We sell and install injection moulding presses of about 150 tons, and our customers want the mouldings lifted out rather than dropped.
We need one three-axis servo take-out robot to offer with every press.

1. Quantity: 300 a year. Works cost: at most €9,000 each. All tooling together: at most €30,000.
2. It carries 5 kg, gripping tool included, lifted at 1.5 g.
3. Travel: 1,500 mm from the mould's centreline out to a conveyor, at 1.5 m/s; 580 mm in the mould's opening direction, at 0.8 m/s; 800 mm vertically, at 3 m/s.
4. The tool turns the moulding from upright to flat, 90° at 180°/s.
5. The mould's centre lies 375 mm below the platen's top. Down, 120 mm forward, back and up may take 2 s, gripping aside. The tool returns to a point within 0.2 mm.
6. It stands only on the fixed platen's top, on four M16 at 300 × 150 mm, and weighs at most 250 kg. The floor belongs to the conveyor.
7. The press's guard rises 300 mm above the platen's top, and the empty robot must pass over it. The hall crane runs 2,100 mm above the platen's top.
8. Existing gripping tools bolt on with four M6 at 50 × 95 mm.
9. Supply: single-phase 200 V, 1.5 kVA, and air at 0.49 MPa. Press signals follow EUROMAP 67.
10. The press must not be able to close on the arm, even if software fails. The arm must not fall when power fails.
11. It works in the press's fenced cell. Our fitters must be able to renew whatever wears in the drives with the robot on the press.
12. The maker is a sheet-metal and machining shop. Its mills take pieces up to 1.5 m long.

---

## What hangs over the mould

I estimate 62 kg in motion, still to be weighed: carriage 33, slide 11, arm and wrist 11, chains 2, load 5. At full travel the arm is 1,504 mm from the riser's axis, so the moving mass loads the riser with 62 × 9.81 × 1.504 = 915 N·m. With no floor leg, stiffness governs the structure.

Lifting at 1.5 g makes the 5 kg pull 5 × 9.81 × 2.5 = 123 N. Arm and load together need 16 × 9.81 × 2.5 = 392 N.

## Choices that set the layout

| Question | Chosen | Loses, and why |
|---|---|---|
| Carrying 1.5 m of travel | Beam on a long tapered foot | Beam on the riser alone: 608 N at 1,392 mm bends it 0.55 mm. Beyond the foot only 476 mm is free, which gives 0.02 mm plus the foot's own flex |
| 800 mm of lift | One-piece arm, 1,250 long | Telescopic arm: a second rail and belt, to save headroom that we have |
| Linear drive | Toothed belts | Screw of 20 mm lead: 9,000 rpm at 3 m/s. Rack: grease above the mould |
| Traverse motor | On the carriage | At the beam's end: an endless belt of over 4 m instead of one run of about 2 m |
| Turning the tool | Air cylinder | Fourth servo axis: motor, reducer and amplifier for two positions |

The cost aim settles the arm and the wrist.

## Riser, foot and beam

The riser is an open H, 310 high. Its section modulus is about 219 cm³, so 915 N·m gives 4 MPa. Its height lifts everything over the guard; the lowest crossing point is the tool plate's edge, 361 above the platen.

The beam is an extrusion, 150 wide and 120 high to its rail seats, with those seats, a belt trough, nut slots and screw ports in one section. At 2,075 long it doesn't fit the mill, so its seats, shoulder and underside are ground. The master rail lies against the shoulder; the other is set from it.

## Forces on the three axes

| Axis | Needs | Drive, rated / peak | Motor speed |
|---|---|---|---|
| Traverse | 62 kg × 5 m/s² = 310 N | 400 W, 7:1: 295 / 882 N | 3,500 rpm |
| Kick | 27 kg × 8 m/s² = 216 N | 400 W, 7:1: 442 / 1,100 N | 2,800 rpm |
| Lift | 392 N | 750 W, 4:1: 318 / 955 N | 4,000 rpm |

The motors allow 5,000 rpm. The reducers must take peaks of about 25 N·m on the small drives and 27 on the lift.

Traverse and lift use an open belt that rises over a 36-tooth pulley between two 60 mm idlers, the least this belt allows on its back. The kick's endless belt has 12 teeth in mesh on its 24-tooth pulley. They bear 1,100 N of the 1,323 that the motor could give, so the kick amplifier is limited to that.

Traverse and lift run on size 20 guides, the kick on two size 15 rails. With the arm down, kicking at 8 m/s² puts about 98 N·m on the lift's two carriages. They stand 126 apart, so each takes about 0.8 kN, against catalogue ratings above 10 kN.

The arm hangs 115 mm beside the kick beam's middle, so lifting twists that beam with 392 × 0.115 = 45 N·m. This buys a slim beam that reaches in beside the arm; the tool's drift must be worked out before release, then measured.

Traverse and lift bring up to 75 J at full speed, rotors aside, and meet 100 J shock absorbers. That isn't shown to suffice for the lift: a motor still driving at 955 N and the weight add 22 J to its 72 J, and the rotor's share must be worked out before release; if the sum passes 100 J, the lift needs larger absorbers. The kick brings about 10 J, its rotor included, and meets urethane buffers in pairs.

## Turning the moulding flat

Two 32 mm pistons in tandem pull 2 × 691 mm² × 0.49 MPa = 677 N. On a 30 mm crank, 45° either side of square, that leaves 14.4 N·m at the ends. The load needs 123 N × 93 mm = 11.4 N·m, and plate, flap and rod about 0.7 more. A load centred more than about 110 mm from the wrist's axis would overcome the cylinder, so the buyer must be asked where his tools' loads lie.

## Keeping press and arm apart

Two switches must see metal before the press may close: either a 970 mm strip in the beam's trough, which means "outside the press", or a pair of flags on the arm, which means "up". With one switch for each, only the controller would catch a switch stuck on. So each pair is wired in series: the switch that the metal leaves last feeds the other, and the controller reads both. That signal feeds the "mould area free" relay's coil directly. The controller can withhold the permit but can't give it alone. A lost strip or cut lead can only forbid closing, never allow it.

The lift motor's spring brake holds 3.8 × 4 / 0.0286 = 530 N at the belt, against 157 N of arm and load.

## Pieces and how they are made

| Pieces | Material | Process, and what it asks |
|---|---|---|
| Riser, foot | S235 | Laser-cut, welded; faces machined or ground afterwards |
| Traverse beam, arm | 6063-T6 | Extruded; detail goes into the section |
| Kick beam | 6063-T6 | Extruded; rail seats milled |
| Deck, slide plate, drive plates, root bracket | 6061-T6 | Laser-cut, then milled and reamed |
| Wrist body and flap | 6061-T6 | Milled from block |
| Idler pins | 42CrMo4 | Turned |
| Trays, brackets, control box | S235, DC01 | Laser-cut and bent |
| Carriage cover | ABS | Vacuum formed; 3° draft |
| Nose cap | ABS | Injection moulded; 1° draft, 3 mm wall |

The tooling limit must also pay for three extrusion dies, so it argues against a casting pattern for the foot and a large mould for the cover. Only the small nose cap, which needs inner screw bosses, gets an injection mould.

Guides, belts, motors, reducers, amplifiers, valves, switches and cable chains are catalogue parts.

## Cables and hoses

The control box sits across the beam's fixed end. Cables and the air tube run along a tray into a 90 × 40 chain; smaller chains serve kick and arm. A junction board on the carriage gathers switches and valves onto one cable, which keeps the chain narrow. Wrist leads and tubes finish inside the arm.

## Building it and changing a belt

Riser, foot and beam go together first, then rails, deck and kick beam. The arm is built aside with slide and lift drive, and screwed to the kick carriages as one unit. Chains, box and covers follow.

The open belts are clamped at their ends and can be rethreaded in place. For the kick belt, the motor plate slides 10 mm towards the tip; the belt lifts over its flanges and passes edgewise through a 5 mm gap beside the slide's clamp.

## Check against the brief

| Need | Verdict |
|---|---|
| Works cost, tooling | Not costed: €9,000 each and €30,000 of tooling must be shown before release; served by belts, one-piece arm, air wrist, formed cover and a single small mould |
| 5 kg at 1.5 g | Lift: met by calculation up to the rated 3,000 rpm, 392 N against 955 N; the motor's curve must still show 3 N·m at 4,000. Wrist: to be tested, since its 19% margin must also cover the cylinder's friction and pressure lost in valves and tubes; if it doesn't, crank and stroke must grow |
| Travel and speeds | Met: 1,500, 580 and 800 mm; motor speeds as above. But the traverse stops 4 mm short of the riser's axis: if the mould's centreline is there, the riser must move 4 mm towards the nose |
| Turn, 90° at 180°/s | Angle met; speed to be tested |
| Mould's centre, 375 mm down | Met: 378 |
| 2 s in the mould | Met by calculation: 2 × 0.47 + 2 × 0.25 = 1.44 s |
| Return within 0.2 mm | To be tested; reducer play gives 0.04 mm at the belt |
| Platen mounting | Met: four M16 at 300 × 150 |
| 250 kg | Met on estimate: 220 kg |
| Guard, 300 mm | Met: 361, which leaves 61 for a gripping tool below the plate |
| Crane, 2,100 mm | Met: 1,848 with the arm at the top |
| Tool holes | Met: M6 at 50 × 95 |
| 200 V, 1.5 kVA | To be tested; the motors total 1,550 W, so all three can't run at full rating together. But a cycle asks for only about 742 J: two lifts of 16 kg by 0.8 m at 126 J, six starts of lift and traverse at 75 J, four of the kick at 10 J. It takes at least 1.44 s in the mould and 2 × 1.3 s of traverse, which makes 184 W on average. The lift's peak, 392 N × 3 m/s = 1,176 W at the belt, comes only at the end of 0.2 s of acceleration. The draw over a cycle, losses and 24 V supply included, is still to be measured, and whether the supply bears the peaks; if not, the DC links need more capacitance |
| Air at 0.49 MPa | Wrist sized at it; to be tested with the wrist's margin |
| EUROMAP 67 | To be tested on a press; the signal leads in the conduit end in the standard's plug, which isn't in the model yet |
| No closing on the arm | Met in the circuit against a software fault, and against one switch stuck on, since the relay's coil gets current only while both of a pair see metal; to be proved on a press. One welded contact of that relay could still allow closing, so a second, monitored relay must be added |
| Arm held without power | Met: 530 N against 157 N; the brake works through the belt, so a broken belt would drop the arm. In production the fence protects people from that, but nothing protects the mould: this stays open, and a catch for the arm must be designed. Before anyone reaches under the arm or slackens its belt, it must be let down onto its end stop or propped; a yellow plate on the arm says so, and the manual must say so too |
| Fenced cell | Met; belts and pulleys lie partly open and depend on the fence |
| Renewing drive parts on the press | Belts: met by layout, to be tried. Idlers, guides and reducers: to be tested |
| 1.5 m mills | Met: longest milled piece is the 1,250 arm; who grinds and drills the 2,075 beam is still to be settled |

One cost remains in labour: the long laser-cut pieces don't fit the tumbler, so their edges are dressed by hand.

design.py (build123d, millimetres) builds the pieces and their assembly, and ends with product, the parts list, where each made piece names the folder of its shop programs. Its other words: bodies: what moves as one, the first standing still; joins: how the copies of a body hold; joints: a tree, each at 0 in the pose drawn; stops: copies that meet at the end of a range; loops: pins that close a linkage; couples: gears, screws, belts and cables; cables: drawn only; order: each copy with the way it comes from, and how far; show: about six seconds of the product at work; stands: false if it is held, hung or bolted down; mounted: what a wall, door or bench holds; edge: stands at a table's edge; yearly: how many are made in a year; spec: the ratings, loads, sizes and flows of such a product; drives: what moves each axis; tools: tool points with their payload; unit: two parts of one bought reducer or screw. Part 1 of 5:

FILE: design.py
"""Three-axis servo take-out robot for injection moulding machines of about 150 tons.

x runs along the traverse beam to its nose, y along the kick beam towards the mould, z up from the fixed platen.
Each link has a frame of its own; a piece that is used once is drawn in its link's frame.
"""
import math
from collections import defaultdict, namedtuple
from functools import cache
from itertools import accumulate, product as combinations

from build123d import *


UP, DOWN, NOSE, TAIL, FRONT, BACK = (0, 0, 1), (0, 0, -1), (1, 0, 0), (-1, 0, 0), (0, 1, 0), (0, -1, 0)
Screws = namedtuple("Screws", "code way spots")  # the way their heads look, and where they bear
Guide = namedtuple("Guide", "width height waist hole sink_d sink top gap block_w block_l steel_l holes thread deep")
Belt = namedtuple("Belt", "pitch width back land tooth")
Gearing = namedtuple("Gearing", "square pilot circle thread shaft shaft_l key reducer_l motor_l motor_shaft ratio")
Chain = namedtuple("Chain", "pitch height width wall thread bend straight count rise")  # links in the bend, before it and in all; how far the last run climbs


def about(middle, half):
    return middle - half, middle + half


def grid(*rows):
    """Every point that the given coordinates, or tuples of them, make."""
    return list(combinations(*(row if isinstance(row, tuple) else (row,) for row in rows)))


def facing(point, way, across=None):
    """The place at a point whose z looks that way."""
    return Location(Plane(point, x_dir=across, z_dir=way))


CARRIAGE = Pos(1756, 0, 650)
SLIDE = CARRIAGE * Pos(-130, 190, 240)
ARM = SLIDE * Pos(0, 0, -420)
TRAVERSE_RANGE, KICK_RANGE, LIFT_RANGE, WRIST_RANGE = (-1300, 200), (-25, 555), (-690, 110), (0, 90)  # the tool point goes 378 under the platen's top, to the mould's centre

# Standard parts
PITCH = {3: 0.5, 4: 0.7, 5: 0.8, 6: 1, 8: 1.25, 10: 1.5, 12: 1.75, 14: 1.5}  # all coarse but M14
CLEARANCE = {3: 3.4, 4: 4.5, 5: 5.5, 6: 6.6, 8: 9, 12: 13.5}
COUNTERBORE = {3: 6.5, 4: 8, 5: 10, 6: 11}
CAP_HEAD = {3: (5.5, 2.5), 4: (7, 3), 5: (8.5, 4), 6: (10, 5), 8: (13, 6)}  # diameter, key
LOW_KEY = {3: 2, 4: 2.5, 5: 3, 6: 4, 8: 5}
HEX_HEAD = {5: (8, 3.5), 12: (18, 7.5)}  # across flats, height
STANDOFF_D, STANDOFF_L = {3: 4.2, 4: 7.1}, 10
CLINCH_NUT, CLINCH_SHANK = {3: (4.2, 6.3, 1.5), 4: (5.4, 7.9, 2)}, 0.9  # hole, body, height
M4_NUT, M5_THIN_NUT, M5_LOCK_NUT = (4, 7, 3.2), (5, 8, 2.5), (5, 8, 4.7)  # thread, across flats, height
M6_WASHER, GROMMET_HOLE = (6.4, 12, 1.6), 12
LEAD_IN = 0.5
EDGE_BREAK = 0.3  # on the large laser-cut pieces that a hand meets: too long to tumble, they are brushed or dressed at the bench before coating
DOWEL, DOWEL_SEAT = (6, 20), 12  # pressed into one piece; the other slips on, so deep
DIAMOND_D, DIAMOND_LAND, DIAMOND_W = 5.96, 1.5, 4.6  # the second pin of a pair is relieved to two lands, which let the holes' distance stray by 0.075 each way
GUIDE_20 = Guide(20, 17.5, 14.6, 6, 9.5, 8.5, 30, 4.6, 44, 77.5, 50.5, (36, 32), 5, 6)
GUIDE_15 = Guide(15, 15, 11, 4.5, 7.5, 5.3, 28, 4.3, 34, 61.4, 39.4, (26, 26), 4, 5)
RAIL_PITCH = 60
SHOULDER_H, SHOULDER_W, SHOULDER_RELIEF = 3, 4.5, 1  # each axis has one master rail, which is pushed against a shoulder
BELT = Belt(5, 25, 1.17, 0.57, 2.06)  # HTD 5M: it asks 60 of an idler on its back, and 12 teeth in mesh bear 1100 N
TOOTH_GAP = (3.2, 2.2)  # width and depth, for HTD 5M teeth
OMEGA_TEETH, KICK_TEETH = 36, 24
PULLEY_HALF, PULLEY_FLANGE, PULLEY_HUB, PULLEY_SET = BELT.width / 2 + 0.2, 1.3, 8, -5  # the hub looks at the reducer; where the set screw is
SMALL_DRIVE = Gearing(60, 50, 70, 5, 16, 37, 5, 50, 66, 14, 7)  # 400 W servo flange
LARGE_DRIVE = Gearing(80, 70, 90, 6, 20, 40, 6, 60, 110, 19, 4)  # 750 W servo flange
ENCODER_L, KEY_L, KEY_AT = 20, 22, 23
BUFFER_D, BUFFER_L, BUFFER_STUD, BUFFER_PITCH = 20, 15, 10, 26  # a pair at each end of the kick, with room between them to bulge
ABSORBER_D, ABSORBER_L, ABSORBER_STROKE, ABSORBER_CAP = 14, 100, 20, (12, 6)  # traverse and lift bring 75 J at full speed: 4.4 kN over its stroke
ABSORBER_NUT = (ABSORBER_D, 17, 5)  # locks it where it is set
SENSOR, SENSOR_L, SENSOR_SPOT, SENSOR_GAP = 17, 28, 7, 3  # a top sensor looks up, so far ahead of its middle; a front sensor looks along its x
TRIP, OVERRUN = 2.5, 5  # past each end of a range the overtravel switch trips, and then a buffer or shock absorber is met
SENSOR_SCREWS = Screws("ISO4762 M3x20", UP, grid(-6, about(0, 4.5), 13))
IDLER_BEARING, WRIST_BEARING = (15, 19.2, 28, 7), (12, 15.8, 24, 6)  # 6902 and 6901: bore, inner ring, outside, width
BEARING_PRESS, PRESS = 0.01, 0.03  # in aluminium: outer rings (M7, against a shoulder, with retaining compound) and dowels
CIRCLIP_GROOVE, CIRCLIP_SLOT = {12: 11.5, 15: 14.3}, 1.1  # DIN 471

# Riser
RISER_X = 322
PLATEN, PLATEN_HOLES = (365, 210, 25), (300, 150)  # four M16 into the press
FLANGE_X, FLANGE_Y = about(RISER_X, 112.5), about(0, 75)
BASE_Z, HEAD_Z, SOLE_Z, FLANGE_PLATE = (25, 43), (317, 335), (335, 353), 20  # the flanges are faced after welding
CHEEK_T, CHEEK_W, CHEEK_X, WEB_T = 12, 124, about(RISER_X, 68), 15
BASE_BOLTS, SOLE_BOLTS = (Screws("ISO4017 M12x35", UP, grid(about(RISER_X, 97), rows, z[1])) for rows, z in ((about(0, 55), BASE_Z), ((-55, 0, 55), SOLE_Z)))

# Foot
FOOT_TOP_X, FOOT_TOP_Y, FOOT_TOP_Z, FOOT_PLATE = (150, 1350), about(0, 65), (465.5, 480), 15  # the top is ground flat after welding
FOOT_INSIDE, FOOT_T = 46, 12
FOOT_SIDE = [(240, SOLE_Z[1]), (402, SOLE_Z[1]), (402, 419, 26), (1310, 452), (1340, FOOT_TOP_Z[0]), (240, FOOT_TOP_Z[0])]
FOOT_WINDOW = (266, 320), (368, 440)
FOOT_BACK_X = (244, 256)
BELLY, BELLY_T, BELLY_R, BELLY_HOLE = [(398, SOLE_Z[1]), (398, 423), (1150, 450)], 3, 30, 18
BEAM_SCREWS = Screws("ISO4762 M8x30", DOWN, grid((170, 215, 480, 640, 800, 960, 1120, 1280), about(0, 18), FOOT_TOP_Z[0]))

# Traverse beam
BEAM_X, BEAM_HALF, BEAM_Z, BEAM_R = (10, 2085), 75, (480, 600), 45
BEAM_WALL, BEAM_FLOOR = 12, 20
TROUGH_Y, TROUGH_Z, SHOULDER_Z, RIM_T, RIM_Z = (-33, 36), 594, BEAM_Z[1] + SHOULDER_H, 4, 628
SLOT_Z, SLOT_MOUTH, SLOT_LIP, SLOT_W, SLOT_DEEP = (594, 583), 4.5, 2, 7.5, 7.5
BEAM_PORTS = [(-59, 576), (59, 576), (-46, 500), (46, 500)]
TRAVERSE_RAIL_X, TRAVERSE_RAIL_Y = (20, 2080), (-48, 57)
TRAVERSE_BELT_X, TRAVERSE_BELT_Y = (BEAM_X[0], 2075), -10
LANE_Y = 23  # beside the belt: end stops, clear dog and their switches
EYE_SEATS = grid((170, 800), LANE_Y)  # M10 eye bolts for the crane, with the carriage parked between them and a third leg to the kick beam's hole
LAMP_WAY, LAMP_WAY_D = (26, 545), 18
BOX_BRACKET_X, BOX_BRACKET_Y, BOX_BRACKET_Z = (0, BEAM_X[0]), (-95, BEAM_HALF), (470, 640)
NOSE_PLATE_X = (BEAM_X[1], BEAM_X[1] + 8)
BRACKET_SCREWS = Screws("ISO10642 M8x25", TAIL, [(BOX_BRACKET_X[0], *port) for port in BEAM_PORTS])
NOSE_PLATE_SCREWS = Screws("ISO10642 M8x25", NOSE, [(NOSE_PLATE_X[1], *port) for port in BEAM_PORTS])

# Nose: x, half width, bottom, shoulder, corner radii below and above; the ridge's half widths at foot and crown, and its top
NOSE_ROWS = [(NOSE_PLATE_X[1] + 2, BEAM_HALF, BEAM_Z[0], 606, BEAM_R, 8, 44, 30, 632), (2106, 71, 492, 605, 44, 9, 42, 29, 630), (2120, 65, 518, 603, 42, 10, 39, 27, 625),
             (2134, 56, 546, 600, 30, 10, 34, 24, 616), (2146, 45, 562, 596, 17, 9, 28, 20, 606), (2156, 31, 569, 591, 9, 7, 20, 14, 596), (2163, 14, 573, 585.5, 4, 4, 8, 5.5, 587)]
NOSE_WALL, NOSE_DRAFT, NOSE_BOSS, NOSE_SEAT = 3, 1, 12, NOSE_PLATE_X[1] + 4
NOSE_TAPER = math.tan(math.radians(NOSE_DRAFT))
NOSE_FILLET = NOSE_WALL / 2  # inside each corner of the wall; its outside has one wall more
LAMP, LAMP_D, LAMP_NECK = Pos(2123, 0, 488) * Rot(0, -NOSE_DRAFT, 0), 36, 22
CHIN_R, CHIN_BACK, CHIN_H = 22, 27, 85  # the lamp's round boss runs back into the cap so that it leaves the mould
NOSE_SCREWS = Screws("ISO4762 M4x12", NOSE, grid(NOSE_SEAT, about(0, 42), 528))

# Belt anchors, shared by traverse and lift: the belt leaves along +x
ANCHOR_L, ANCHOR_W, ANCHOR_H, CAP_T = 40, 45, 12, 5
ANCHOR_PITCH_LINE = ANCHOR_H + BELT.land
CAP_Z = ANCHOR_PITCH_LINE + BELT.back
CAP_SCREWS = Screws("ISO4762 M5x16", UP, grid((12, 28), about(0, 16), CAP_Z + CAP_T))
ANCHOR_PULL = about(0, 8), 5
TRAVERSE_ANCHORS = [Pos(TRAVERSE_BELT_X[0], TRAVERSE_BELT_Y, TROUGH_Z), Pos(TRAVERSE_BELT_X[1], TRAVERSE_BELT_Y, TROUGH_Z) * Rot(0, 0, 180)]
TRAVERSE_PITCH_Z = TROUGH_Z + ANCHOR_PITCH_LINE
ANCHOR_SCREWS = Screws("ISO10642 M5x20", TAIL, grid(BOX_BRACKET_X[0], about(TRAVERSE_BELT_Y, ANCHOR_PULL[0][1]), TROUGH_Z + ANCHOR_PULL[1]))
TENSION_STUD_L, STUD_IN = 40, 12  # studs are locked in what they pull, and drawn up by nylon-insert nuts
TRAVERSE_TENSION = Screws(f"ROD M5x{TENSION_STUD_L}", NOSE, [(TRAVERSE_BELT_X[1] + TENSION_STUD_L - STUD_IN, y, z) for _, y, z in ANCHOR_SCREWS.spots])

# End stops, about the foot of the face that is struck; the toe, along +x, is the overtravel switch's target
END_STOP_T, END_STOP_W, END_STOP_H, END_STOP_BUFFER_Z, TOE_H, GUSSET = 16, 20, 52, about(26, BUFFER_PITCH / 2), 16, 14
ABSORBER_OUT, LIMIT_IN = 52, 60  # from the deck's end out to its absorber's tip, and in to the middle of its overtravel switch
TOE_L = ABSORBER_OUT + OVERRUN + LIMIT_IN - SENSOR_SPOT - TRIP
END_STOP_SCREWS = Screws("ISO10642 M6x25", UP, grid((24, 54, 84), 0, TOE_H))
END_STOP_BUFFERS = [facing((-END_STOP_T, 0, z), TAIL) for z in END_STOP_BUFFER_Z]

# Sensor dogs: the zone dog on the back of the beam, the clear dog in its trough
DOG_T, DOG_H, DOG_HOLE, DOG_X, DOG_SET = 2, 40, 6, (254, 813), 24
DOG_SCREWS = Screws("ISO7380 M4x8", UP, grid(tuple(range(40, 540, 120)), DOG_HOLE, DOG_T))
FLAG_SCREWS, FLAG_SET = Screws("ISO7380 M4x8", UP, grid((10, 30), DOG_HOLE, DOG_T)), 6
DOG_PLACE = facing((DOG_X[0], -BEAM_HALF, SLOT_Z[0] - DOG_HOLE), BACK, NOSE)
CLEAR_DOG_X, CLEAR_DOG_W, CLEAR_DOG_T = (928, 1898), 16, 4
CLEAR_DOG_SCREWS = Screws("ISO10642 M4x12", UP, grid(tuple(range(CLEAR_DOG_X[0] + 35, CLEAR_DOG_X[1], 180)), LANE_Y, TROUGH_Z + CLEAR_DOG_T))

# Cable tray and chain shelf
SHELF_T, SHELF_Z, SHELF_EDGE, SHELF_TOP, SHELF_SCREW_Z = 3, 438, -228, 576, 552
TRAY_X, SHELF_X, SHELF_LIP = (440, 948), (950, 2200), (2265, 412)
TRAY_WALL = [(316, SHELF_TOP, 4), (316, 521, 4), (475, 469), (475, 400), (TRAY_X[1], 400), (TRAY_X[1], 474), (1103, 528, 4), (1103, SHELF_TOP, 4)]
SHELF_WALL = [(1287, SHELF_TOP, 4), (1287, 528), (1215, 495), (1150, 465), (SHELF_X[0], 465, 4), (SHELF_X[0], 400), (BEAM_X[1], 400), (BEAM_X[1], SHELF_TOP, 4)]
TRAY_SCREWS, SHELF_SCREWS = (Screws("ISO7380 M6x12", BACK, grid(x, -BEAM_HALF - SHELF_T, SHELF_SCREW_Z)) for x in ((340, 710, 1080), (1310, 1560, 1810, 2060)))

# Control box
BOX_X, BOX_Y, BOX_Z, BOX_SEAM, BOX_T, BOX_RETURN = (-190, 0), (-330, 60), (437, 805), 675, 2, 20
BOX_FLOOR = BOX_Z[0] + BOX_T
BOX_SCREWS = Screws("ISO7380 M6x10", TAIL, grid(-BOX_T, (-84, 5), (485, 625)))
HOOD_LOW, HOOD_HIGH = (Screws("ISO7380 M4x6", NOSE, spots) for spots in (grid(0, -318, (460, 655)) + grid(0, 48, 655), grid(0, (-318, 48), (695, 782))))
PANEL_X = (-STANDOFF_L - BOX_T, -STANDOFF_L)
PANEL = [(-308, 795), (-308, 595), (-100, 595, 6), (-100, 450), (38, 450), (38, 795)]
PANEL_LOW, PANEL_HIGH = (Screws("ISO7380 M4x8", TAIL, [(PANEL_X[0], *spot) for spot in spots])
                         for spots in ([(-296, 606), (28, 460), (28, 596), (-92, 460)], [(-296, 784), (-225, 772), (28, 784)]))
AMPLIFIER = (50, 150, 130)
AMPLIFIER_SAFETY = (16, 36)  # its plug for safe torque off and the brake's supply
AMPLIFIERS = [facing((PANEL_X[0], y, 690), TAIL, BACK) for y in (-5, -60, -115)]
AMPLIFIER_SCREWS = Screws("ISO7380 M4x8", UP, grid(0, about(0, 81), 3))
SUPPLY, SUPPLY_PLACE = (129, 97, 30), facing((PANEL_X[0], -32, 525), TAIL, DOWN)
SUPPLY_SCREWS = Screws("ISO7380 M3x4", DOWN, grid(about(0, 52.5), about(0, 38.5), -BOX_T))  # they may enter the supply by 2 only
BOARD_T, BOARD_LIFT = 1.6, STANDOFF_L - BOX_T
CONTROLLER, CONTROLLER_PLACE = (140, 100), facing((PANEL_X[0] - BOARD_LIFT, -228, 700), TAIL, BACK)
CONTROLLER_SCREWS = Screws("ISO7380 M3x6", UP, grid(about(0, 65), about(0, 45), BOARD_T))
CONTROLLER_PLUGS = {"24 V in": (-20, -34), "Carriage": (-47, -34), "Pendant": (-52, 34), "Press": (-50, 22), "Safety relay": (10, -34), "Signal lamp": (40, -34), "Fan": (45, 34),
                    "Traverse amplifier": (-30, 34), "Kick amplifier": (-6, 34), "Lift amplifier": (18, 34)}
RAISED = BOX_Z[0] + STANDOFF_L
DIN_L, DIN_PLACE = 170, Pos(-115, -215, RAISED)  # top-hat rail 35 x 7.5, EN 60715
DIN_SCREWS = Screws("ISO7380 M4x8", UP, grid(0, about(0, 77), 1))
BREAKER, CONTACTOR, RELAY, PRESS_RELAY = (-54, 36, 72), (-12, 45, 82), (23, 22.5, 100), (53, 35, 72)  # place on the rail, width, height
FILTER, FILTER_PLACE = (50, 70, 30), Pos(-110, -45, RAISED)
RESISTOR, RESISTOR_PLACE = (40, 112, 20), Pos(-162, -45, RAISED)  # the stock 80 W size, 140 over its ears
FAN, FAN_T, FAN_FLANGE, FAN_BORE, FAN_AT = 80, 25, 4, 76.4, (-75, -25)
COWL, COWL_H, COWL_WALL, COWL_KERB = 104, 19, 2, 7
FAN_SCREWS = Screws("ISO7380 M4x12", UP, grid(about(FAN_AT[0], 35.75), about(FAN_AT[1], 35.75), BOX_Z[1] + COWL_WALL))
VENTS = (5, 60), (12, 70), (20, 2), (-135, 535)  # slot, pitch, count, middle
ENTRY, ENTRY_PLACE = (54, 50, 36), facing((0, -135, 565), NOSE, FRONT)
ENTRY_SCREWS = Screws("ISO7380 M4x8", UP, grid(0, about(0, 32), 4))
CONDUIT_D, CONDUIT_PLACE, CONDUIT_OUT = 28, facing((0, -140, 492), NOSE, FRONT), 32
CONDUIT_SCREWS = Screws("ISO7380 M4x8", UP, grid(about(0, 25), about(0, 16), 4))
REGULATOR, REGULATOR_PLACE, REGULATOR_OUT = 40, facing((0, -262, 580), NOSE, FRONT), 26
REGULATOR_SCREWS = Screws("ISO7380 M4x8", UP, grid(about(0, 27), 34, 4))
SOCKET_D, SOCKET_PLACE = 24, facing((-45, -270, BOX_Z[0]), DOWN, NOSE)
SOCKET_SCREWS = Screws("ISO7380 M3x6", UP, grid(about(0, 13), about(0, 13), 2.5))
LUG_T, LUG_L, EARTH_WASHER, EARTH_STUD = 0.8, 18.3, (4.3, 8, 0.5), (4, 8)
EARTHS = [*[("Box chassis", facing((-60, y, BOX_Z[0]), UP, NOSE)) for y in (-170, -200, -230)],  # the supply's, and one each for lid and hood
          ("Box lid", facing((-60, -290, BOX_Z[1]), DOWN, FRONT)), ("Box hood", facing((-60, BOX_Y[0], 600), FRONT, DOWN))]

# Omega drives: pulley between two plain idlers
IDLER_D, IDLER_W, BELT_OUT = 60, 2 * (PULLEY_HALF + PULLEY_FLANGE), 16.5  # BELT_OUT: from a drive plate to the belt's middle
SPIGOT_D, SPIGOT_L, COLLAR_D, COLLAR_T = 16, 9.5, 26, 2  # the screw's 16 kN put 53 MPa under the collar, which stays shut to 74 N m; the belts bring 44 at most
COLLAR_L = BELT_OUT - IDLER_W / 2
PIN_WASHER = (8.4, 21, 4)
PIN_SCREW = "ISO7380 M8x25"
OMEGA_R, KICK_R = (teeth * BELT.pitch / math.tau for teeth in (OMEGA_TEETH, KICK_TEETH))
BELT_SQUEEZE = 0.15  # the tension presses the belt's back onto the idlers
IDLER_R = IDLER_D / 2 + BELT.back - BELT_SQUEEZE
IDLER_AT = about(0, OMEGA_R + IDLER_R)
DRIVE_PLATE_T = 12

# Traverse carriage, in CARRIAGE
DECK_X, DECK_Y, DECK_T, WING = (-372, 20), (-130, 85), 20, (-60, 146)
TRAVERSE_BLOCK_X = (-330, -60)
OMEGA_X, OMEGA_Z = -195, 36
DECK_WINDOW = [(78, -50, 4), (78, -25, 3), (93, -25, 4), (93, 12, 4)]  # half of it, about the drive
TRAVERSE_PLATE_Y = (TRAVERSE_BELT_Y - BELT_OUT - DRIVE_PLATE_T, TRAVERSE_BELT_Y - BELT_OUT)
TRAVERSE_PLATE = dict(tongue=74, bottom=-28, shoulder=108, seat=22, head=40, top=72)
TRAVERSE_PLATE_SCREWS = Screws("ISO4762 M6x35", UP, grid(about(OMEGA_X, 100), sum(TRAVERSE_PLATE_Y) / 2, TRAVERSE_PLATE["seat"]))
TRAVERSE_PLATE_DOWELS = [Pos(x, sum(TRAVERSE_PLATE_Y) / 2, 0) for x in about(OMEGA_X, 86)]
TRAVERSE_DRIVE = facing((OMEGA_X, TRAVERSE_PLATE_Y[0], OMEGA_Z), FRONT, TAIL)
TRAVERSE_PITCH = TRAVERSE_PITCH_Z - CARRIAGE.position.Z
TRAVERSE_IDLERS = [facing((OMEGA_X + x, TRAVERSE_PLATE_Y[1], TRAVERSE_PITCH + IDLER_R), FRONT, TAIL) for x in IDLER_AT]
ZONE_SENSOR = facing((-180, -BEAM_HALF - DOG_T - SENSOR_GAP - SENSOR_L / 2, -DECK_T), DOWN, FRONT)  # wholly on its dog until the tail stop is met
SENSOR_BLOCK_T = CARRIAGE.position.Z - DECK_T - SENSOR - SENSOR_GAP - CLEAR_DOG_T - TROUGH_Z
CLEAR_SENSORS = [facing((OMEGA_X + x, LANE_Y, -DECK_T - SENSOR_BLOCK_T), DOWN, way) for x, way in ((0, TAIL), (74, NOSE))]  # a pair in series, with their leads between them
CLEAR_SENSOR_SCREWS = SENSOR_SCREWS._replace(code="ISO4762 M3x30")
LIMIT_SENSORS = [facing((x - side * LIMIT_IN, LANE_Y, -DECK_T), DOWN, (side, 0, 0)) for x, side in zip(DECK_X, (-1, 1))]
LEAD_WAYS, LEAD_WAY_D = grid((-274, -90, -150), LANE_Y + 3), 10  # for the tail, nose and clear switches
DECK_ENDS = [facing((x, LANE_Y, -DECK_T / 2), way, FRONT) for x, way in zip(DECK_X, (TAIL, NOSE))]
TRAVERSE_STOPS = [Pos(CARRIAGE.position.X + x + end + side * (OVERRUN + ABSORBER_OUT), LANE_Y, TROUGH_Z) * Rot(0, 0, 90 + 90 * side) for x, end, side in zip(DECK_X, TRAVERSE_RANGE, (-1, 1))]

# Kick beam and its drive, in CARRIAGE
KICK_X, KICK_Y, KICK_BOX_Z, KICK_TOP, KICK_WEB = (-30, 0), (-85, 850), 112, 175, 10
KICK_SEAT_L, KICK_RELIEF, KICK_RELIEF_R = 30, 0.5, 9  # the beam is located by one dowel and its seat on the deck's wing, and is clear of the rest of the deck
KICK_RELIEF_X, KICK_RELIEF_Y = (KICK_X[0] - 1, KICK_X[1]), (KICK_Y[0] - KICK_RELIEF_R, WING[1] - KICK_SEAT_L)
KICK_VOID, KICK_PORTS = ((-22, -8), (38, 74)), [(-15, 8), (-15, 102)]
KICK_HOLES, KICK_HOLE_D = [(297, 133), (700, 133)], 12
KICK_RAIL_Y, KICK_RAIL_Z = (70, KICK_Y[1]), (25, 98)
KICK_PULLEY_Y, RETURN_Y, KICK_PULLEY_Z = 30, 815, 145
MOTOR_SEAT, MOTOR_SEAT_T = 62, 6  # the reducer sits in a pocket, to bring its shaft into the pulley
KICK_DRIVE = facing((MOTOR_SEAT_T, KICK_PULLEY_Y, KICK_PULLEY_Z), TAIL, BACK)
RETURN_PIN = facing((-KICK_WEB, RETURN_Y, KICK_PULLEY_Z), TAIL, BACK)
KICK_BELT_X = -KICK_WEB - BELT_OUT
ROOT_T, ROOT_END, ROOT_H, ROOT_EAR = 20, 190, 100, (-60, 160)
ROOT_WINDOW = (62, 114), (37, 73)
ROOT_SCREWS = Screws("ISO4762 M8x35", DOWN, grid(ROOT_T / 2, (-52, 0, 48, 130), -DECK_T))
ROOT_DOWELS = [Pos(ROOT_T / 2, y, 0) for y in (-26, 88)]
KICK_DOWEL = facing((0, -8, 86), TAIL)
KICK_BOLTS = Screws("ISO4762 M8x45", TAIL, grid(KICK_X[0], (-40, 25), (26, 86)))
ROOT_END_SCREWS = Screws("ISO7380 M6x30", NOSE, grid(ROOT_T, 176, (26, 82)))
MOTOR_PLATE_Y, MOTOR_PLATE_Z = (-45, 94), (108, 185)
TENSION_TRAVEL, HUB_WAY = (-3, 10), 32  # slackened, the plate gives the 18 of belt that it takes to lift it over a flange
HUB_SLOT = tuple(y + travel for y, travel in zip(about(KICK_PULLEY_Y, HUB_WAY / 2), TENSION_TRAVEL)), about(KICK_PULLEY_Z, HUB_WAY / 2)
MOTOR_PLATE_SCREWS = Screws("ISO4762 M6x20", NOSE, grid(KICK_WEB + M6_WASHER[2], (-26, 80), (123, 165)))
KICK_TENSION = Screws("ROD M5x60", BACK, [(KICK_WEB / 2, KICK_Y[0] - 9.5, KICK_PULLEY_Z)])
END_CAP_X, END_CAP_Z, END_CAP_T = (-78, 2), (-2, 178), 10
END_CAP_SCREWS = Screws("ISO10642 M6x25", FRONT, [(x, KICK_Y[1] + END_CAP_T, z) for x, z in KICK_PORTS])
KICK_BUFFER_X, SLIDE_HALF, KICK_ENDS = -64, 84, [SLIDE.position.Y + end for end in KICK_RANGE]
KICK_STOP = Pos(KICK_BUFFER_X, KICK_ENDS[0] - SLIDE_HALF - OVERRUN - BUFFER_L - END_STOP_T, 0) * Rot(0, 0, -90)  # its buffers are on its back
KICK_END_BUFFERS = [facing((KICK_BUFFER_X, KICK_Y[1], z), BACK, NOSE) for z in about(sum(z for _, z in KICK_PORTS) / 2, BUFFER_PITCH / 2)]  # the cap's two screws share their blow
KICK_SENSORS = [facing((KICK_X[0], y + side * (TRIP + CAP_HEAD[8][0] / 2) - SENSOR_SPOT, 62), TAIL, FRONT) for y, side in zip(KICK_ENDS, (-1, 1))]  # they see an M8 head on the slide
KICK_LEAD_WAYS, KICK_LEAD_WAY_D = grid((*[place.position.Y - 42 for place in KICK_SENSORS], -8), sum(KICK_VOID[1]) / 2), 16  # their leads run inside the beam
LEDGE_T, LEDGE_X, LEDGE_TIP = 2, 65, 35
LEDGE_LIP = [(KICK_Y[0], 95, 5), (-55, 95), (16, 42), (240, 42), (590, 14)]
LEDGE_NOTCH = about(DECK_X[1], ABSORBER_NUT[2] + 3), about(LANE_Y, ABSORBER_NUT[1] / 2 + 4)  # lets the shock absorber's nut turn
LEDGE_SCREWS = Screws("ISO7380 M4x10", DOWN, grid(-22, (180, 390, 600, 810), -LEDGE_T))
STAY_D, STAY_L = 12, LEDGE_X - LEDGE_T - ROOT_T
STAY_SCREWS = Screws("ISO7380 M5x55", NOSE, [(LEDGE_X, -72, 82), (LEDGE_X, 155, 33)])

# White cover and the black valve panel that closes it, in CARRIAGE
COVER_Y, COVER_WALL, COVER_EDGE, COVER_DRAFT, COVER_BOTTOM = (-220, -100), 2.6, 16, 3, 26
COVER = [(-360, -30, 20), (58, -30, 20), (58, 335, 48), (-156, 339, 600), (-312, 317, 250), (-398, 270, 24)]
COVER_NOTCHES, COVER_NOTCH_R = [((-410, -318), (0, 76)), ((16, 80), (0, 82))], 10
COVER_WINDOW, COVER_WINDOW_R = ((-185, -90), (110, 255)), 8
VALVE_PANEL_Y, VALVE_FLOOR, VALVE_T = (-107, -104), ((-345, ROOT_T), -212), 3
VALVE_PANEL_SCREWS = Screws("ISO7380 M5x12", UP, grid((-330, -260, -130, -10), -121, VALVE_T))
MOTOR_WINDOW, CABLE_WINDOW = (about(OMEGA_X, 38), 96), ((16, 44), (114, 180))
PANEL_HOLE, PANEL_HOLE_D = (-150, 300), 25
SENSOR_WAY = (-246, -152)
TAB_Z, TAB_L, TAB_RELIEF = (86, 106), 26, 3  # the panel's tab holds the cover's tongue
TAB = Pos(COVER[1][0] - COVER_WALL, COVER_Y[1], sum(TAB_Z) / 2) * Rot(0, 0, -COVER_DRAFT) * facing((0, -21, 0), NOSE, FRONT)
TAB_SCREW = Screws("ISO7380 M4x8", UP, [(0, 0, COVER_WALL)])
POST_D, POST_L = 16, VALVE_PANEL_Y[0] - COVER_Y[0] - COVER_WALL
COVER_SCREWS = Screws("ISO7380 M5x16", FRONT, [(x, VALVE_PANEL_Y[1], z) for x, z in ((-330, 110), (-340, 250), (-130, 120), (0, 295))])
ISLAND, ISLAND_PLACE = (96, 76, 52), facing((-110, VALVE_PANEL_Y[0], 205), BACK, NOSE)
ISLAND_SCREWS = Screws("ISO7380 M4x12", UP, grid(about(0, 55), about(0, 22), 6))
EJECTOR, EJECTOR_PLACE = (44, 44, 70), facing((4, VALVE_PANEL_Y[0], 208), BACK, NOSE)
EJECTOR_SCREWS = Screws("ISO7380 M4x12", UP, grid(0, about(0, 29), 6))
FILTER_SOCKETS, SILENCER_AT = grid(68, about(0, 11), 6), (EJECTOR[0] / 2, 33, 34)  # filters and silencer stand out of the cover's window
JUNCTION, JUNCTION_PLACE = (120, 70), facing((-258, VALVE_PANEL_Y[1] - STANDOFF_L, 195), BACK, NOSE)
JUNCTION_SCREWS = Screws("ISO7380 M3x6", UP, grid(about(0, 55), about(0, 30), BOARD_T))
SWITCHES = ("Zone", "Tail", "Nose", "Out", "Back", "Front")
JUNCTION_PLUGS = {"Controller": (36, -22), **{f"{name} switch": (-44 + 12 * k, -22) for k, name in enumerate(SWITCHES)},
                  "Valve island": (-35, 24), "Vacuum switch": (-14, 24), "Lift switches": (16, 24), "Wrist switches": (36, 24)}

# Kick slide with the lift drive, in SLIDE
SLIDE_X, SLIDE_Z, SLIDE_BACK, SLIDE_WING, SLIDE_NOTCH = (60, 72), (-235, 66), -64, (146, -61), (50, 41)
KICK_BLOCK_Y, LIFT_BLOCK_Z = about(0, 53), (-116, 10)
KICK_BLOCK_Z = tuple(z + CARRIAGE.position.Z - SLIDE.position.Z for z in KICK_RAIL_Z)
KICK_DOG = Screws("ISO4762 M8x10", NOSE, [(SLIDE_X[1], 0, -178)])
BLOCK_DOWELS = [*[facing((SLIDE_X[0], (GUIDE_20.block_w + DOWEL[0]) / 2, z), TAIL) for z in LIFT_BLOCK_Z],  # the master rails' blocks are pushed against them
                *[facing((SLIDE_X[1], y, KICK_BLOCK_Z[1] + (GUIDE_15.block_w + DOWEL[0]) / 2), NOSE) for y in KICK_BLOCK_Y]]
ARM_HALF, ARM_L, ARM_CAP_T = 30, 1250, 12  # long enough to reach the mould's centre from the riser
LIFT_ENDS = [SLIDE.position.Z - ARM.position.Z - end for end in LIFT_RANGE]  # the slide's height on the arm
LIFT_PITCH = ARM_HALF + ANCHOR_PITCH_LINE
LIFT_PULLEY_Y = 94
LIFT_PLATE_X, LIFT_PLATE_Y, LIFT_PLATE_Z = (BELT_OUT, BELT_OUT + DRIVE_PLATE_T), (50, 146), (-125, 76)
LIFT_PLATE_STEP = (88, -76)  # leaves the sensors' screws free
LIFT_DRIVE = facing((LIFT_PLATE_X[1], LIFT_PULLEY_Y, 0), TAIL, BACK)
LIFT_IDLERS = [facing((LIFT_PLATE_X[0], LIFT_PITCH + IDLER_R, z), TAIL, BACK) for z in IDLER_AT]
SPACER_AT, SPACER_D, SPACER_L, SPACER_SPIGOT = grid((116, 136), about(0, 51)), 16, SLIDE_X[0] - LIFT_PLATE_X[1], (10, 10)
SPACER_WASHER = (6.4, 17, 3)
SPACER_SCREWS = [Screws("ISO7380 M6x20", way, [(x, *spot) for spot in SPACER_AT]) for x, way in ((LIFT_PLATE_X[0] - SPACER_WASHER[2], TAIL), (SLIDE_X[1] + SPACER_WASHER[2], NOSE))]
ABSORBER_AT, ABSORBER_IN_WRIST = (40, -34), 16
STOP_X, STOP_Y, STOP_H, STOP_LINE, STOP_SUNK = (32, SLIDE_X[0]), (-62, -26), 50, -53, 4.5
LIFT_STOPS = [Pos(0, 0, ARM_L + ARM_CAP_T - ABSORBER_L - LIFT_ENDS[0] - OVERRUN - STOP_H / 2), Pos(0, 0, ABSORBER_L - ABSORBER_IN_WRIST - LIFT_ENDS[1] + OVERRUN + STOP_H / 2)]
STOP_SCREWS, STOP_DOWEL = Screws("ISO4762 M6x35", TAIL, grid(STOP_X[0] + STOP_SUNK, STOP_LINE, about(0, 17))), facing((STOP_X[1], STOP_LINE, 0), TAIL)
STOP_KEY_WAY = (KICK_BLOCK_Y[0] + GUIDE_15.holes[0] / 2, KICK_BLOCK_Z[0] + GUIDE_15.holes[1] / 2 - LIFT_STOPS[1].position.Z)  # to a screw of the kick block behind the lower stop
LIFT_SENSOR_Z = (-76, -106, -142)  # overtravel at both ends; arm up, by a pair in series, of which the lower sits between the kick block's screws
LIFT_SENSORS = [facing((SLIDE_X[0], ARM_HALF + DOG_T + SENSOR_GAP + SENSOR_L / 2, z), TAIL, BACK) for z in LIFT_SENSOR_Z]
GUARD_T, GUARD_X, GUARD_Z = 2, -34, (-82, 92)
GUARD_EDGE = [(LIFT_PLATE_X[1], GUARD_Z[0], 4), (LIFT_PLATE_X[1], 6, 20), (46, 34, 20), (46, GUARD_Z[1], 4)]
CLIP_SLOT, CLIP_T, CLIP_SCREW_X = (38, 6), 2, 27
CLIP_SCREWS = [Screws(f"ISO7380 M4x{length}", UP, [(CLIP_SCREW_X, 0, CLIP_T)]) for length in (6, 12)]
GUARD_CLIP = facing((sum(LIFT_PLATE_X) / 2, LIFT_PLATE_Y[1] + GUARD_T, -36), FRONT, UP)
GUARD_SCREWS = Screws("ISO7380 M4x10", FRONT, grid(sum(LIFT_PLATE_X) / 2, LIFT_PLATE_Y[1] + GUARD_T, (-68, 68)))
KICK_PITCH = KICK_PULLEY_Z + KICK_R + CARRIAGE.position.Z - SLIDE.position.Z
CLAMP_X, CLAMP_HEEL, CLAMP_HALF, CLAMP_H = (SLIDE_X[1], 115), 90, 25, 14  # the endless belt goes on edgewise, between the clamp's end and the kick beam
CLAMP_TOP, CLAMP_CAP_Z = KICK_PITCH - BELT.land, KICK_PITCH + BELT.back
CLAMP_SCREWS = Screws("ISO4762 M5x16", TAIL, grid(SLIDE_X[0] + 5.5, about(0, 7), CLAMP_TOP - CLAMP_H / 2))
CLAMP_CAP_SCREWS = Screws("ISO7380 M5x16", UP, grid(SLIDE_X[1] + 9, about(0, 3.5 * BELT.pitch), CLAMP_CAP_Z + CAP_T))

# Arm and wrist, in ARM
ARM_VOID, ARM_PORTS, ARM_BOSS = ((-25, 20), (-25, 24)), grid(about(0, 23), about(0, 23)), 6  # walls
LIFT_RAIL_Z, LIFT_BELT_Z = (125, 1215), (10, ARM_L)
ARM_HOLE, ARM_HOLE_D = (0, ARM_L - 18), 14
WRIST_HALF, WRIST_Y, WRIST_BRIDGE, FORK = 50, (-44, 42), 22, 30
LIFT_ANCHORS = [facing((0, ARM_HALF, z), FRONT, way) for z, way in zip(LIFT_BELT_Z, (UP, DOWN))]
ARM_CAP_SCREWS, WRIST_SCREWS = Screws("ISO4762 M6x25", UP, [(*port, ARM_L + ARM_CAP_T) for port in ARM_PORTS]), Screws("ISO4762 M6x35", DOWN, [(*port, -WRIST_BRIDGE) for port in ARM_PORTS])
LIFT_TENSION, LIFT_ANCHOR_SCREWS = (Screws(code, way, grid(ANCHOR_PULL[0], ARM_HALF + ANCHOR_PULL[1], z))
                                    for code, way, z in (("ROD M5x60", DOWN, LIFT_BELT_Z[0] + STUD_IN - 60), ("ISO4762 M5x25", UP, ARM_L + ARM_CAP_T)))
ARM_ENDS = [facing((*ABSORBER_AT, ARM_L), DOWN, NOSE), facing((*ABSORBER_AT, 0), UP, NOSE)]
LIFT_FLAGS = [facing((18, ARM_HALF, LIFT_SENSOR_Z[0] + z), FRONT, UP) for z in (LIFT_ENDS[1] - TRIP - DOG_H, LIFT_ENDS[0] + TRIP, LIFT_ENDS[1] - TRIP - 2 * DOG_H - 1)]  # the third carries on the first, for the lowest switch
TUBE_HOLE, TUBE_HOLE_D = (0, 440), 25
HATCH_WINDOW, HATCH, HATCH_T = (about(0, 15), (24, 324)), (about(0, 24), (4, 344)), 1.5  # lays the cylinder's adjusters, switches and tubes open
HATCH_SCREWS = Screws("ISO7380 M4x6", BACK, grid(0, -ARM_HALF - HATCH_T, (13, 335)))
WARNING, WARNING_T = (about(0, 25), (352, 432)), 0.5
TOOL_SOCKET, TOOL_SOCKET_D = facing((-ARM_HALF, -5, 32), TAIL, UP), 10  # for the gripper's switch
TOOL_SOCKET_SCREWS = Screws("ISO7380 M3x6", UP, grid(about(0, 11), 0, 2))
PIVOT, CRANK_R, SEAT_DEEP = (-25, -65), 30, 9
CRANK = (PIVOT[0] + CRANK_R * math.cos(math.radians(45)), PIVOT[1] - CRANK_R * math.sin(math.radians(45)))
CHEEK_BACK_Z, ROD_WAY, ROD_HOLE = -76, (0, -2.5), 26
WRIST_PIN_HALF, CENTRE_DEEP, CYLINDER_PIN = 49.5, 2.5, (8, 55)
FLAP_HALF, FLAP_Y, FLAP_Z, FLAP_SLOT = 29.5, -47, (-30, -98), (13, 20)
TRUNNION_Z, BARREL_D, BARREL_Z, BORE_D, ROD_D = 300, 38, (58, 286), 32, 12
CHAMBERS_Z, PISTON_H, CYLINDER_PORTS = (78, 185), 22, grid(about(0, 8), -16)
CYLINDER_STROKE, STROKE = 45, 2 * CRANK_R * math.sin(math.radians(45))  # the stops are met within the cylinder's cushions
STOP_BOLTS = Screws("ISO4017 M5x25", DOWN, [(0, -38, FLAP_Z[0] + 3.5), (21, CRANK[0], 2 * PIVOT[1] - CRANK[1] + 9 + 3.5)])
FLAP_SET_SCREW = Screws("ISO4026 M5x8", BACK, [(0, PIVOT[0] - WRIST_BEARING[0] / 2 - 8, PIVOT[1])])
TOOL_PORTS, FITTING_H = grid(about(0, 10), 16.5), 19
TOOL_W, TOOL_T, TOOL_Z = 76, 8, (-219, -29)
TOOL_SCREWS = Screws("ISO10642 M6x20", BACK, [(22, FLAP_Y - TOOL_T, -41), (-22, FLAP_Y - TOOL_T, -80)])
TOOL_HOLES = Screws("ISO4762 M6x8", BACK, grid(about(0, 25), FLAP_Y - TOOL_T, (-110, -205)))  # for the gripping tool

# Cable chains: the fixed end's pin, with x along the first run and z into the bend
TRAVERSE_CHAIN, KICK_CHAIN, LIFT_CHAIN = Chain(42, 40, 90, 3, 5, 8, 17, 30, 27), Chain(30, 28, 52, 2.5, 4, 8, 3, 22, 0), Chain(25, 22, 44, 2, 4, 6, 16, 28, 0)
FIXED_LIFT, MOVING_LIFT, CHAIN_ARM_T = 1, 4, 3  # how far the end links' floors stand outside the chain
CHAIN_GUIDE_Z, CLIP_SHELF_Y = 230, 40
TRAVERSE_CHAIN_AT = facing((1284, -167, SHELF_Z + FIXED_LIFT + TRAVERSE_CHAIN.height / 2), UP, NOSE)
KICK_CHAIN_AT = facing((35, 465, FIXED_LIFT + KICK_CHAIN.height / 2), UP, FRONT)
ARM_PLATE_X, ARM_PLATE_Z, ARM_PLATE_Y = -92, (490, 735), (-ARM_HALF, -ARM_HALF + CHAIN_ARM_T)
LIFT_CHAIN_Y = ARM_PLATE_Y[1] + MOVING_LIFT + LIFT_CHAIN.height / 2 + LIFT_CHAIN.pitch / math.tan(math.pi / 2 / LIFT_CHAIN.bend)
LIFT_CHAIN_AT = facing((-63, LIFT_CHAIN_Y, -85), BACK, UP)
TRAVERSE_ARM_SCREWS = Screws("ISO7380 M4x8", BACK, grid((-43, -19), VALVE_PANEL_Y[0] - CHAIN_ARM_T, 92))
KICK_ARM_SCREWS = Screws("ISO7380 M5x12", NOSE, grid(SLIDE_X[1] + CHAIN_ARM_T, (-24, -4), -36))
LIFT_ARM_SCREWS = Screws("ISO7380 M5x12", TAIL, grid(LIFT_PLATE_X[0] - CHAIN_ARM_T, (112, 134), -105))
ARM_PLATE_SCREWS = Screws("ISO7380 M4x8", TAIL, grid(-ARM_HALF - CHAIN_ARM_T, -12, (505, 715)))


# ---------------------------------------------------------------- features

CUT, KEEP = Mode.SUBTRACT, Mode.INTERSECT
FAR = (-3000, 3000)


def outline(corners):
    """A sketch through corners (u, v) or (u, v, radius)."""
    with BuildSketch() as sketch:
        Polygon(*[corner[:2] for corner in corners], align=None)
        for u, v, radius in (corner for corner in corners if len(corner) == 3):
            fillet(sketch.vertices().sort_by_distance((u, v, 0))[0], radius)
    return sketch.sketch


def oblong(u, v, radius=0):
    """The corners of a rectangle that spans u and v."""
    corners = [(u[0], v[0]), (u[1], v[0]), (u[1], v[1]), (u[0], v[1])]
    return [(*corner, radius) for corner in corners] if radius else corners


def mirrored(half):
    """Corners for u > 0, completed by their mirror image."""
    return half + [(-corner[0], *corner[1:]) for corner in reversed(half)]


def folded(path, t, radius=None):
    """The section of a bent sheet: path runs along one face, and the metal lies on its left."""
    radius = radius or t
    ways = [(Vector(b) - Vector(a)).normalized() for a, b in zip(path, path[1:])]
    lefts = [Vector(-way.Y, way.X) for way in ways]
    near, far = [path[0]], [tuple(Vector(path[0]) + lefts[0] * t)[:2]]
    for point, before, after in zip(path[1:], lefts, lefts[1:]):
        outside = before.cross(after).Z > 0
        other = Vector(point) + (before + after) * (t / (1 + before.dot(after)))
        near.append((*point, radius + t * outside))
        far.append((other.X, other.Y, radius + t * (not outside)))
    return near + [path[-1], tuple(Vector(path[-1]) + lefts[-1] * t)[:2]] + far[::-1]


def pad(axis, shape, span, mode=Mode.ADD):
    """Extrudes corners or a sketch along an axis; they lie in (y, z), (x, z) or (x, y)."""
    plane, way = {"x": (Plane.YZ.offset(span[0]), NOSE), "y": (Plane.XZ.offset(-span[0]), FRONT), "z": (Plane.XY.offset(span[0]), UP)}[axis]
    extrude(plane * (outline(shape) if isinstance(shape, list) else shape), amount=span[1] - span[0], dir=way, mode=mode)


def block(x, y, z, mode=Mode.ADD):
    with Locations((x[0], y[0], z[0])):
        Box(x[1] - x[0], y[1] - y[0], z[1] - z[0], align=Align.MIN, mode=mode)


def along(axis, spot, at):
    """The place on a line along an axis, through a spot as pad takes it."""
    u, v = spot
    return {"x": facing((at, u, v), NOSE, FRONT), "y": facing((u, at, v), FRONT, NOSE), "z": Pos(u, v, at)}[axis]


def rods(axis, spots, d, span, mode=Mode.ADD):
    with Locations(*[along(axis, spot, sum(span) / 2) for spot in spots]):
        Cylinder(d / 2, span[1] - span[0], mode=mode)


def turn(profile, mode=Mode.ADD):
    """Revolves corners (radius, z) about z."""
    revolve(Plane.XZ * outline(profile), Axis.Z, mode=mode)


def sink(places, profile):
    """Cuts a hole at each place; profile: (diameter, depth) down its -z."""
    with BuildPart() as tool:
        turn([(0, -profile[0][1]), *[(d / 2, -depth) for d, depth in profile], (0, -profile[-1][1])])
    with Locations(*places):
        add(tool.part, mode=CUT)


def seat(places, d, depth):
    """A reamed or bored seat with its lead-in."""
    sink(places, [(d + 2 * LEAD_IN, 0), (d, LEAD_IN), (d, depth)])


def break_edges(sheet, t, size, least_hole=8):
    """Chamfers both faces of a sheet along its outline, windows and larger holes; a size of 0 leaves it as it is cut."""
    sides, broad = defaultdict(list), sheet.part.area / 10
    for face in sheet.faces():
        for edge in face.edges():
            sides[edge].append(face)

    def raw(edge, faces):
        on_skin = 2 * edge.radius > least_hole - 0.1 and max(face.area for face in faces) > broad if edge.is_closed else abs(edge.length - t) > 0.01
        return on_skin and faces[0].normal_at(edge @ 0.5).get_angle(faces[-1].normal_at(edge @ 0.5)) > 60
    if size:
        chamfer([edge for edge, faces in sides.items() if raw(edge, faces)], size)


def sizes(code):
    """Standard, thread and length of a screw."""
    standard, size = code.split(" M")
    return standard, *map(int, size.split("x"))


def seats(screws, places=(Location(),)):
    return [place * facing(spot, screws.way) for place in places for spot in screws.spots]


def clear(screws, grip, places=(Location(),), sunk=0):
    """Clearance holes through the grip, countersunk for such a screw, or counterbored so deep."""
    standard, d, _ = sizes(screws.code)
    hole = CLEARANCE[d]
    if standard == "ISO10642":
        mouth = [(2.24 * d, 0), (hole, (2.24 * d - hole) / 2)]
    else:
        mouth = [(COUNTERBORE[d], -sunk), (COUNTERBORE[d], 0), (hole, 0)] if sunk else [(hole, 0)]
    sink(seats(screws, places), mouth + [(hole, grip)])


def tap(screws, start, wall=0, places=(Location(),)):
    """Tapped holes that begin so far under the heads: through a wall, or blind with room for tap and drill."""
    _, d, length = sizes(screws.code)
    pitch = PITCH[d]
    end = math.ceil(length + 1.5 * pitch)
    rest = [(d, start + wall)] if wall else [(d, end), (d - pitch, end), (d - pitch, end + math.ceil(2 * pitch))]
    sink(seats(screws, places), [(d, start)] + rest)


def dowel_holes(places, t):
    """The tight holes through a plate for dowels that stand out of it at these places."""
    seat(places, DOWEL[0] - PRESS, t)


def dowel_seats(places):
    """The blind seats of the piece that slips onto them."""
    seat([place * Rot(180, 0, 0) for place in places], DOWEL[0], DOWEL_SEAT)

def absorber_holes(places, deep, wall=0):
    tap(Screws(f"ROD M{ABSORBER_D}x{deep}", UP, [(0, 0, 0)]), 0, wall, places)


def clinch_holes(sheet):
    for screws, grip, places in CLINCHED[sheet]:
        hole = CLINCH_NUT[sizes(screws.code)[1]][0]
        sink(seats(screws, places), [(hole, grip), (hole, grip + CLINCHED_T[sheet])])


def earth_holes(sheet):
    sink([place for name, place in EARTHS if name == sheet], [(EARTH_STUD[0], 0), (EARTH_STUD[0], -BOX_T)])


def square(side, corner):
    """A square with its corners cut off."""
    half = side / 2
    return mirrored([(half - corner, -half), (half, corner - half), (half, half - corner), (half - corner, half)])


# ---------------------------------------------------------------- patterns that several pieces share

def rail_screws(guide, span):
    """A rail's screws; it is drawn along x, about its middle."""
    count = int((span[1] - span[0] - 14) // RAIL_PITCH) + 1
    code = f"ISO4762 M{guide.thread}x{4 * guide.thread}"
    return Screws(code, UP, [(RAIL_PITCH * (k - (count - 1) / 2), 0, guide.height - guide.sink) for k in range(count)])


def block_screws(guide, length):
    return Screws(f"ISO4762 M{guide.thread}x{length}", UP, grid(*(about(0, pitch / 2) for pitch in guide.holes), guide.top + length - guide.deep + 0.5))


def flange_spots(drive, z):
    return grid(*[about(0, drive.circle / math.sqrt(8))] * 2, z)


def reducer_screws(drive, plate):
    return Screws(f"ISO10642 M{drive.thread}x{20 if plate > MOTOR_SEAT_T else 16}", UP, flange_spots(drive, plate))


def motor_screws(drive):
    return Screws(f"ISO4762 M{drive.thread - 1}x16", DOWN, flange_spots(drive, -drive.reducer_l - 8))


def hub_screw(drive):
    return Screws("ISO4762 M4x12", NOSE, [(4, drive.motor_shaft / 2 + 5, 11 - drive.reducer_l)])


def pin_screw(plate):
    return Screws(PIN_SCREW, DOWN, [(0, 0, -plate - PIN_WASHER[2])])


def ear_screws(size):
    return Screws("ISO7380 M4x8", UP, grid(0, about(0, size[1] / 2 + 7), 2))


def end_screws(chain, lift, sheet):
    return Screws(f"ISO7380 M{chain.thread}x8", DOWN, grid(chain.pitch / 2, about(0, chain.width / 4), -chain.height / 2 - lift - sheet))


@cache
def bends(chain, travel=0):
    """The angle at each pin of a chain whose moving end has gone so far."""
    reach = 2 * chain.straight + chain.bend - 1 - chain.count + travel / chain.pitch
    height = 1 / math.tan(math.pi / 2 / chain.bend) + chain.rise / chain.pitch
    straight, slope = chain.straight + travel / 2 / chain.pitch, 0
    for _ in range(40):  # the bend moves along, and the last run tilts, until the end is in its place
        angles = [(180 - slope) / chain.bend * max(0, min(1, k + 1 - straight, straight + chain.bend - k)) for k in range(chain.count)]
        headings = [math.radians(heading) for heading in accumulate(angles)]
        straight += (reach - sum(map(math.cos, headings))) / 2
        slope += math.degrees((height - sum(map(math.sin, headings))) / (chain.count - straight - 3))
    return [*angles, 180 - sum(angles)]


def links(chain, start):
    """The places of the fixed end, the links and the moving end."""
    places = [start * Pos(-chain.pitch, 0, 0)]
    for angle in bends(chain):
        places.append(places[-1] * Pos(chain.pitch, 0, 0) * Rot(0, -angle, 0))
    return places


TRAVERSE_RAILS = [Pos(sum(TRAVERSE_RAIL_X) / 2, y, BEAM_Z[1]) for y in TRAVERSE_RAIL_Y]
TRAVERSE_BLOCKS = [Pos(x, y, -DECK_T - GUIDE_20.top) for y in TRAVERSE_RAIL_Y for x in TRAVERSE_BLOCK_X]
KICK_RAILS = [facing((KICK_X[0], sum(KICK_RAIL_Y) / 2, z), TAIL, FRONT) for z in KICK_RAIL_Z]
KICK_BLOCKS = [facing((SLIDE_X[1] + GUIDE_15.top, y, z), TAIL, FRONT) for z in KICK_BLOCK_Z for y in KICK_BLOCK_Y]
LIFT_RAIL = facing((ARM_HALF, 0, sum(LIFT_RAIL_Z) / 2), NOSE, UP)
LIFT_BLOCKS = [facing((ARM_HALF, 0, z), NOSE, UP) for z in LIFT_BLOCK_Z]
TRAVERSE_RAIL_SCREWS, KICK_RAIL_SCREWS = rail_screws(GUIDE_20, TRAVERSE_RAIL_X), rail_screws(GUIDE_15, KICK_RAIL_Y)
LIFT_RAIL_SCREWS = rail_screws(GUIDE_20, LIFT_RAIL_Z)._replace(code="ISO4762 M5x16")
TRAVERSE_BLOCK_SCREWS, KICK_BLOCK_SCREWS, LIFT_BLOCK_SCREWS = block_screws(GUIDE_20, 16), block_screws(GUIDE_15, 12), block_screws(GUIDE_20, 12)
TRAVERSE_LINKS, KICK_LINKS, LIFT_LINKS = links(TRAVERSE_CHAIN, TRAVERSE_CHAIN_AT), links(KICK_CHAIN, KICK_CHAIN_AT), links(LIFT_CHAIN, LIFT_CHAIN_AT)
TRAVERSE_END, KICK_END, LIFT_END = CARRIAGE.inverse() * TRAVERSE_LINKS[-1], SLIDE.inverse() * CARRIAGE * KICK_LINKS[-1], ARM.inverse() * SLIDE * LIFT_LINKS[-1]
TRAVERSE_START_SCREWS, KICK_START_SCREWS, LIFT_START_SCREWS = (end_screws(chain, FIXED_LIFT, t) for chain, t in ((TRAVERSE_CHAIN, SHELF_T), (KICK_CHAIN, LEDGE_T), (LIFT_CHAIN, CHAIN_ARM_T)))
SHELF_CLIP = Pos(KICK_END.position.X - 12, CLIP_SHELF_Y - 12, KICK_END.position.Z + KICK_CHAIN.height / 2 + MOVING_LIFT + CHAIN_ARM_T) * Rot(0, 0, 180)
TRAVERSE_END_SCREWS, KICK_END_SCREWS, LIFT_END_SCREWS = (end_screws(chain, MOVING_LIFT, CHAIN_ARM_T) for chain in (TRAVERSE_CHAIN, KICK_CHAIN, LIFT_CHAIN))
CLINCHED = {  # screws that go into a sheet's clinch nuts, and what they pass before it
    "Box chassis": [(screws, screws.spots[0][2], [place]) for screws, place in
                    ((ENTRY_SCREWS, ENTRY_PLACE), (CONDUIT_SCREWS, CONDUIT_PLACE), (REGULATOR_SCREWS, REGULATOR_PLACE), (SOCKET_SCREWS, SOCKET_PLACE))],
    "Box hood": [(screws, BOX_T, [Location()]) for screws in (HOOD_LOW, HOOD_HIGH)],
    "Gear panel": [(AMPLIFIER_SCREWS, AMPLIFIER_SCREWS.spots[0][2], AMPLIFIERS)],
    "Valve panel": [(TRAVERSE_ARM_SCREWS, CHAIN_ARM_T, [Location()]), *[(screws, screws.spots[0][2], [place]) for screws, place in
                                                                         ((ISLAND_SCREWS, ISLAND_PLACE), (EJECTOR_SCREWS, EJECTOR_PLACE), (TAB_SCREW, TAB))]],
}
CLINCHED_T = dict.fromkeys(CLINCHED, BOX_T) | {"Valve panel": VALVE_T}
EAR_SCREWS = ear_screws(FILTER)._replace(spots=[tuple(ear.position) for size, place in ((FILTER, FILTER_PLACE), (RESISTOR, RESISTOR_PLACE)) for ear in seats(ear_screws(size), [place])])
FLOOR_STANDOFFS = [Pos(place.position.X, place.position.Y, BOX_Z[0]) for place in seats(DIN_SCREWS, [DIN_PLACE]) + seats(EAR_SCREWS)]
ENTRY_HOLES = [(8, (u, 7)) for u in (-12, 0, 12)] + [(6, (u, -7)) for u in (-15, -5, 5, 15)]  # cable, and where it lies in the bundle


# ---------------------------------------------------------------- riser and foot

def make_platen_plate(edge_break=EDGE_BREAK):
    with BuildPart() as plate:
        pad("z", oblong(about(RISER_X, PLATEN[0] / 2), about(0, PLATEN[1] / 2), 5), (0, PLATEN[2]))
        sink([Pos(x, y, PLATEN[2]) for x, y in grid(about(RISER_X, PLATEN_HOLES[0] / 2), about(0, PLATEN_HOLES[1] / 2))], [(25, 0), (25, 16), (17.5, 16), (17.5, PLATEN[2])])
        break_edges(plate, PLATEN[2], edge_break)
        tap(BASE_BOLTS, BASE_Z[1] - BASE_Z[0], PLATEN[2])
    return plate.part


def make_riser_base():
    with BuildPart() as base:
        pad("z", oblong(FLANGE_X, FLANGE_Y, 5), BASE_Z)
        clear(BASE_BOLTS, BASE_Z[1] - BASE_Z[0])
    return base.part


def make_riser_cheek():
    with BuildPart() as cheek:
        block(about(0, CHEEK_T / 2), about(0, CHEEK_W / 2), (BASE_Z[1], HEAD_Z[0]))
    return cheek.part


def make_riser_web():
    with BuildPart() as web:
        block((CHEEK_X[0] + CHEEK_T / 2, CHEEK_X[1] - CHEEK_T / 2), about(0, WEB_T / 2), (BASE_Z[1], HEAD_Z[0]))
    return web.part


def make_riser_head():
    with BuildPart() as head:
        pad("z", oblong(FLANGE_X, FLANGE_Y, 5), HEAD_Z)
        tap(SOLE_BOLTS, SOLE_Z[1] - SOLE_Z[0], HEAD_Z[1] - HEAD_Z[0])
    return head.part


def make_foot_sole():
    with BuildPart() as sole:
        pad("z", oblong(FLANGE_X, FLANGE_Y, 5), SOLE_Z)
        clear(SOLE_BOLTS, SOLE_Z[1] - SOLE_Z[0])
    return sole.part


def make_foot_side(edge_break=EDGE_BREAK):
    with BuildPart() as side:
        pad("y", FOOT_SIDE, (FOOT_INSIDE, FOOT_INSIDE + FOOT_T))
        break_edges(side, FOOT_T, edge_break)
    return side.part


def make_foot_open_side(edge_break=EDGE_BREAK):
    with BuildPart() as side:
        pad("y", FOOT_SIDE, (-FOOT_INSIDE - FOOT_T, -FOOT_INSIDE))
        pad("y", oblong(*FOOT_WINDOW, 8), FAR, CUT)
        break_edges(side, FOOT_T, edge_break)
    return side.part
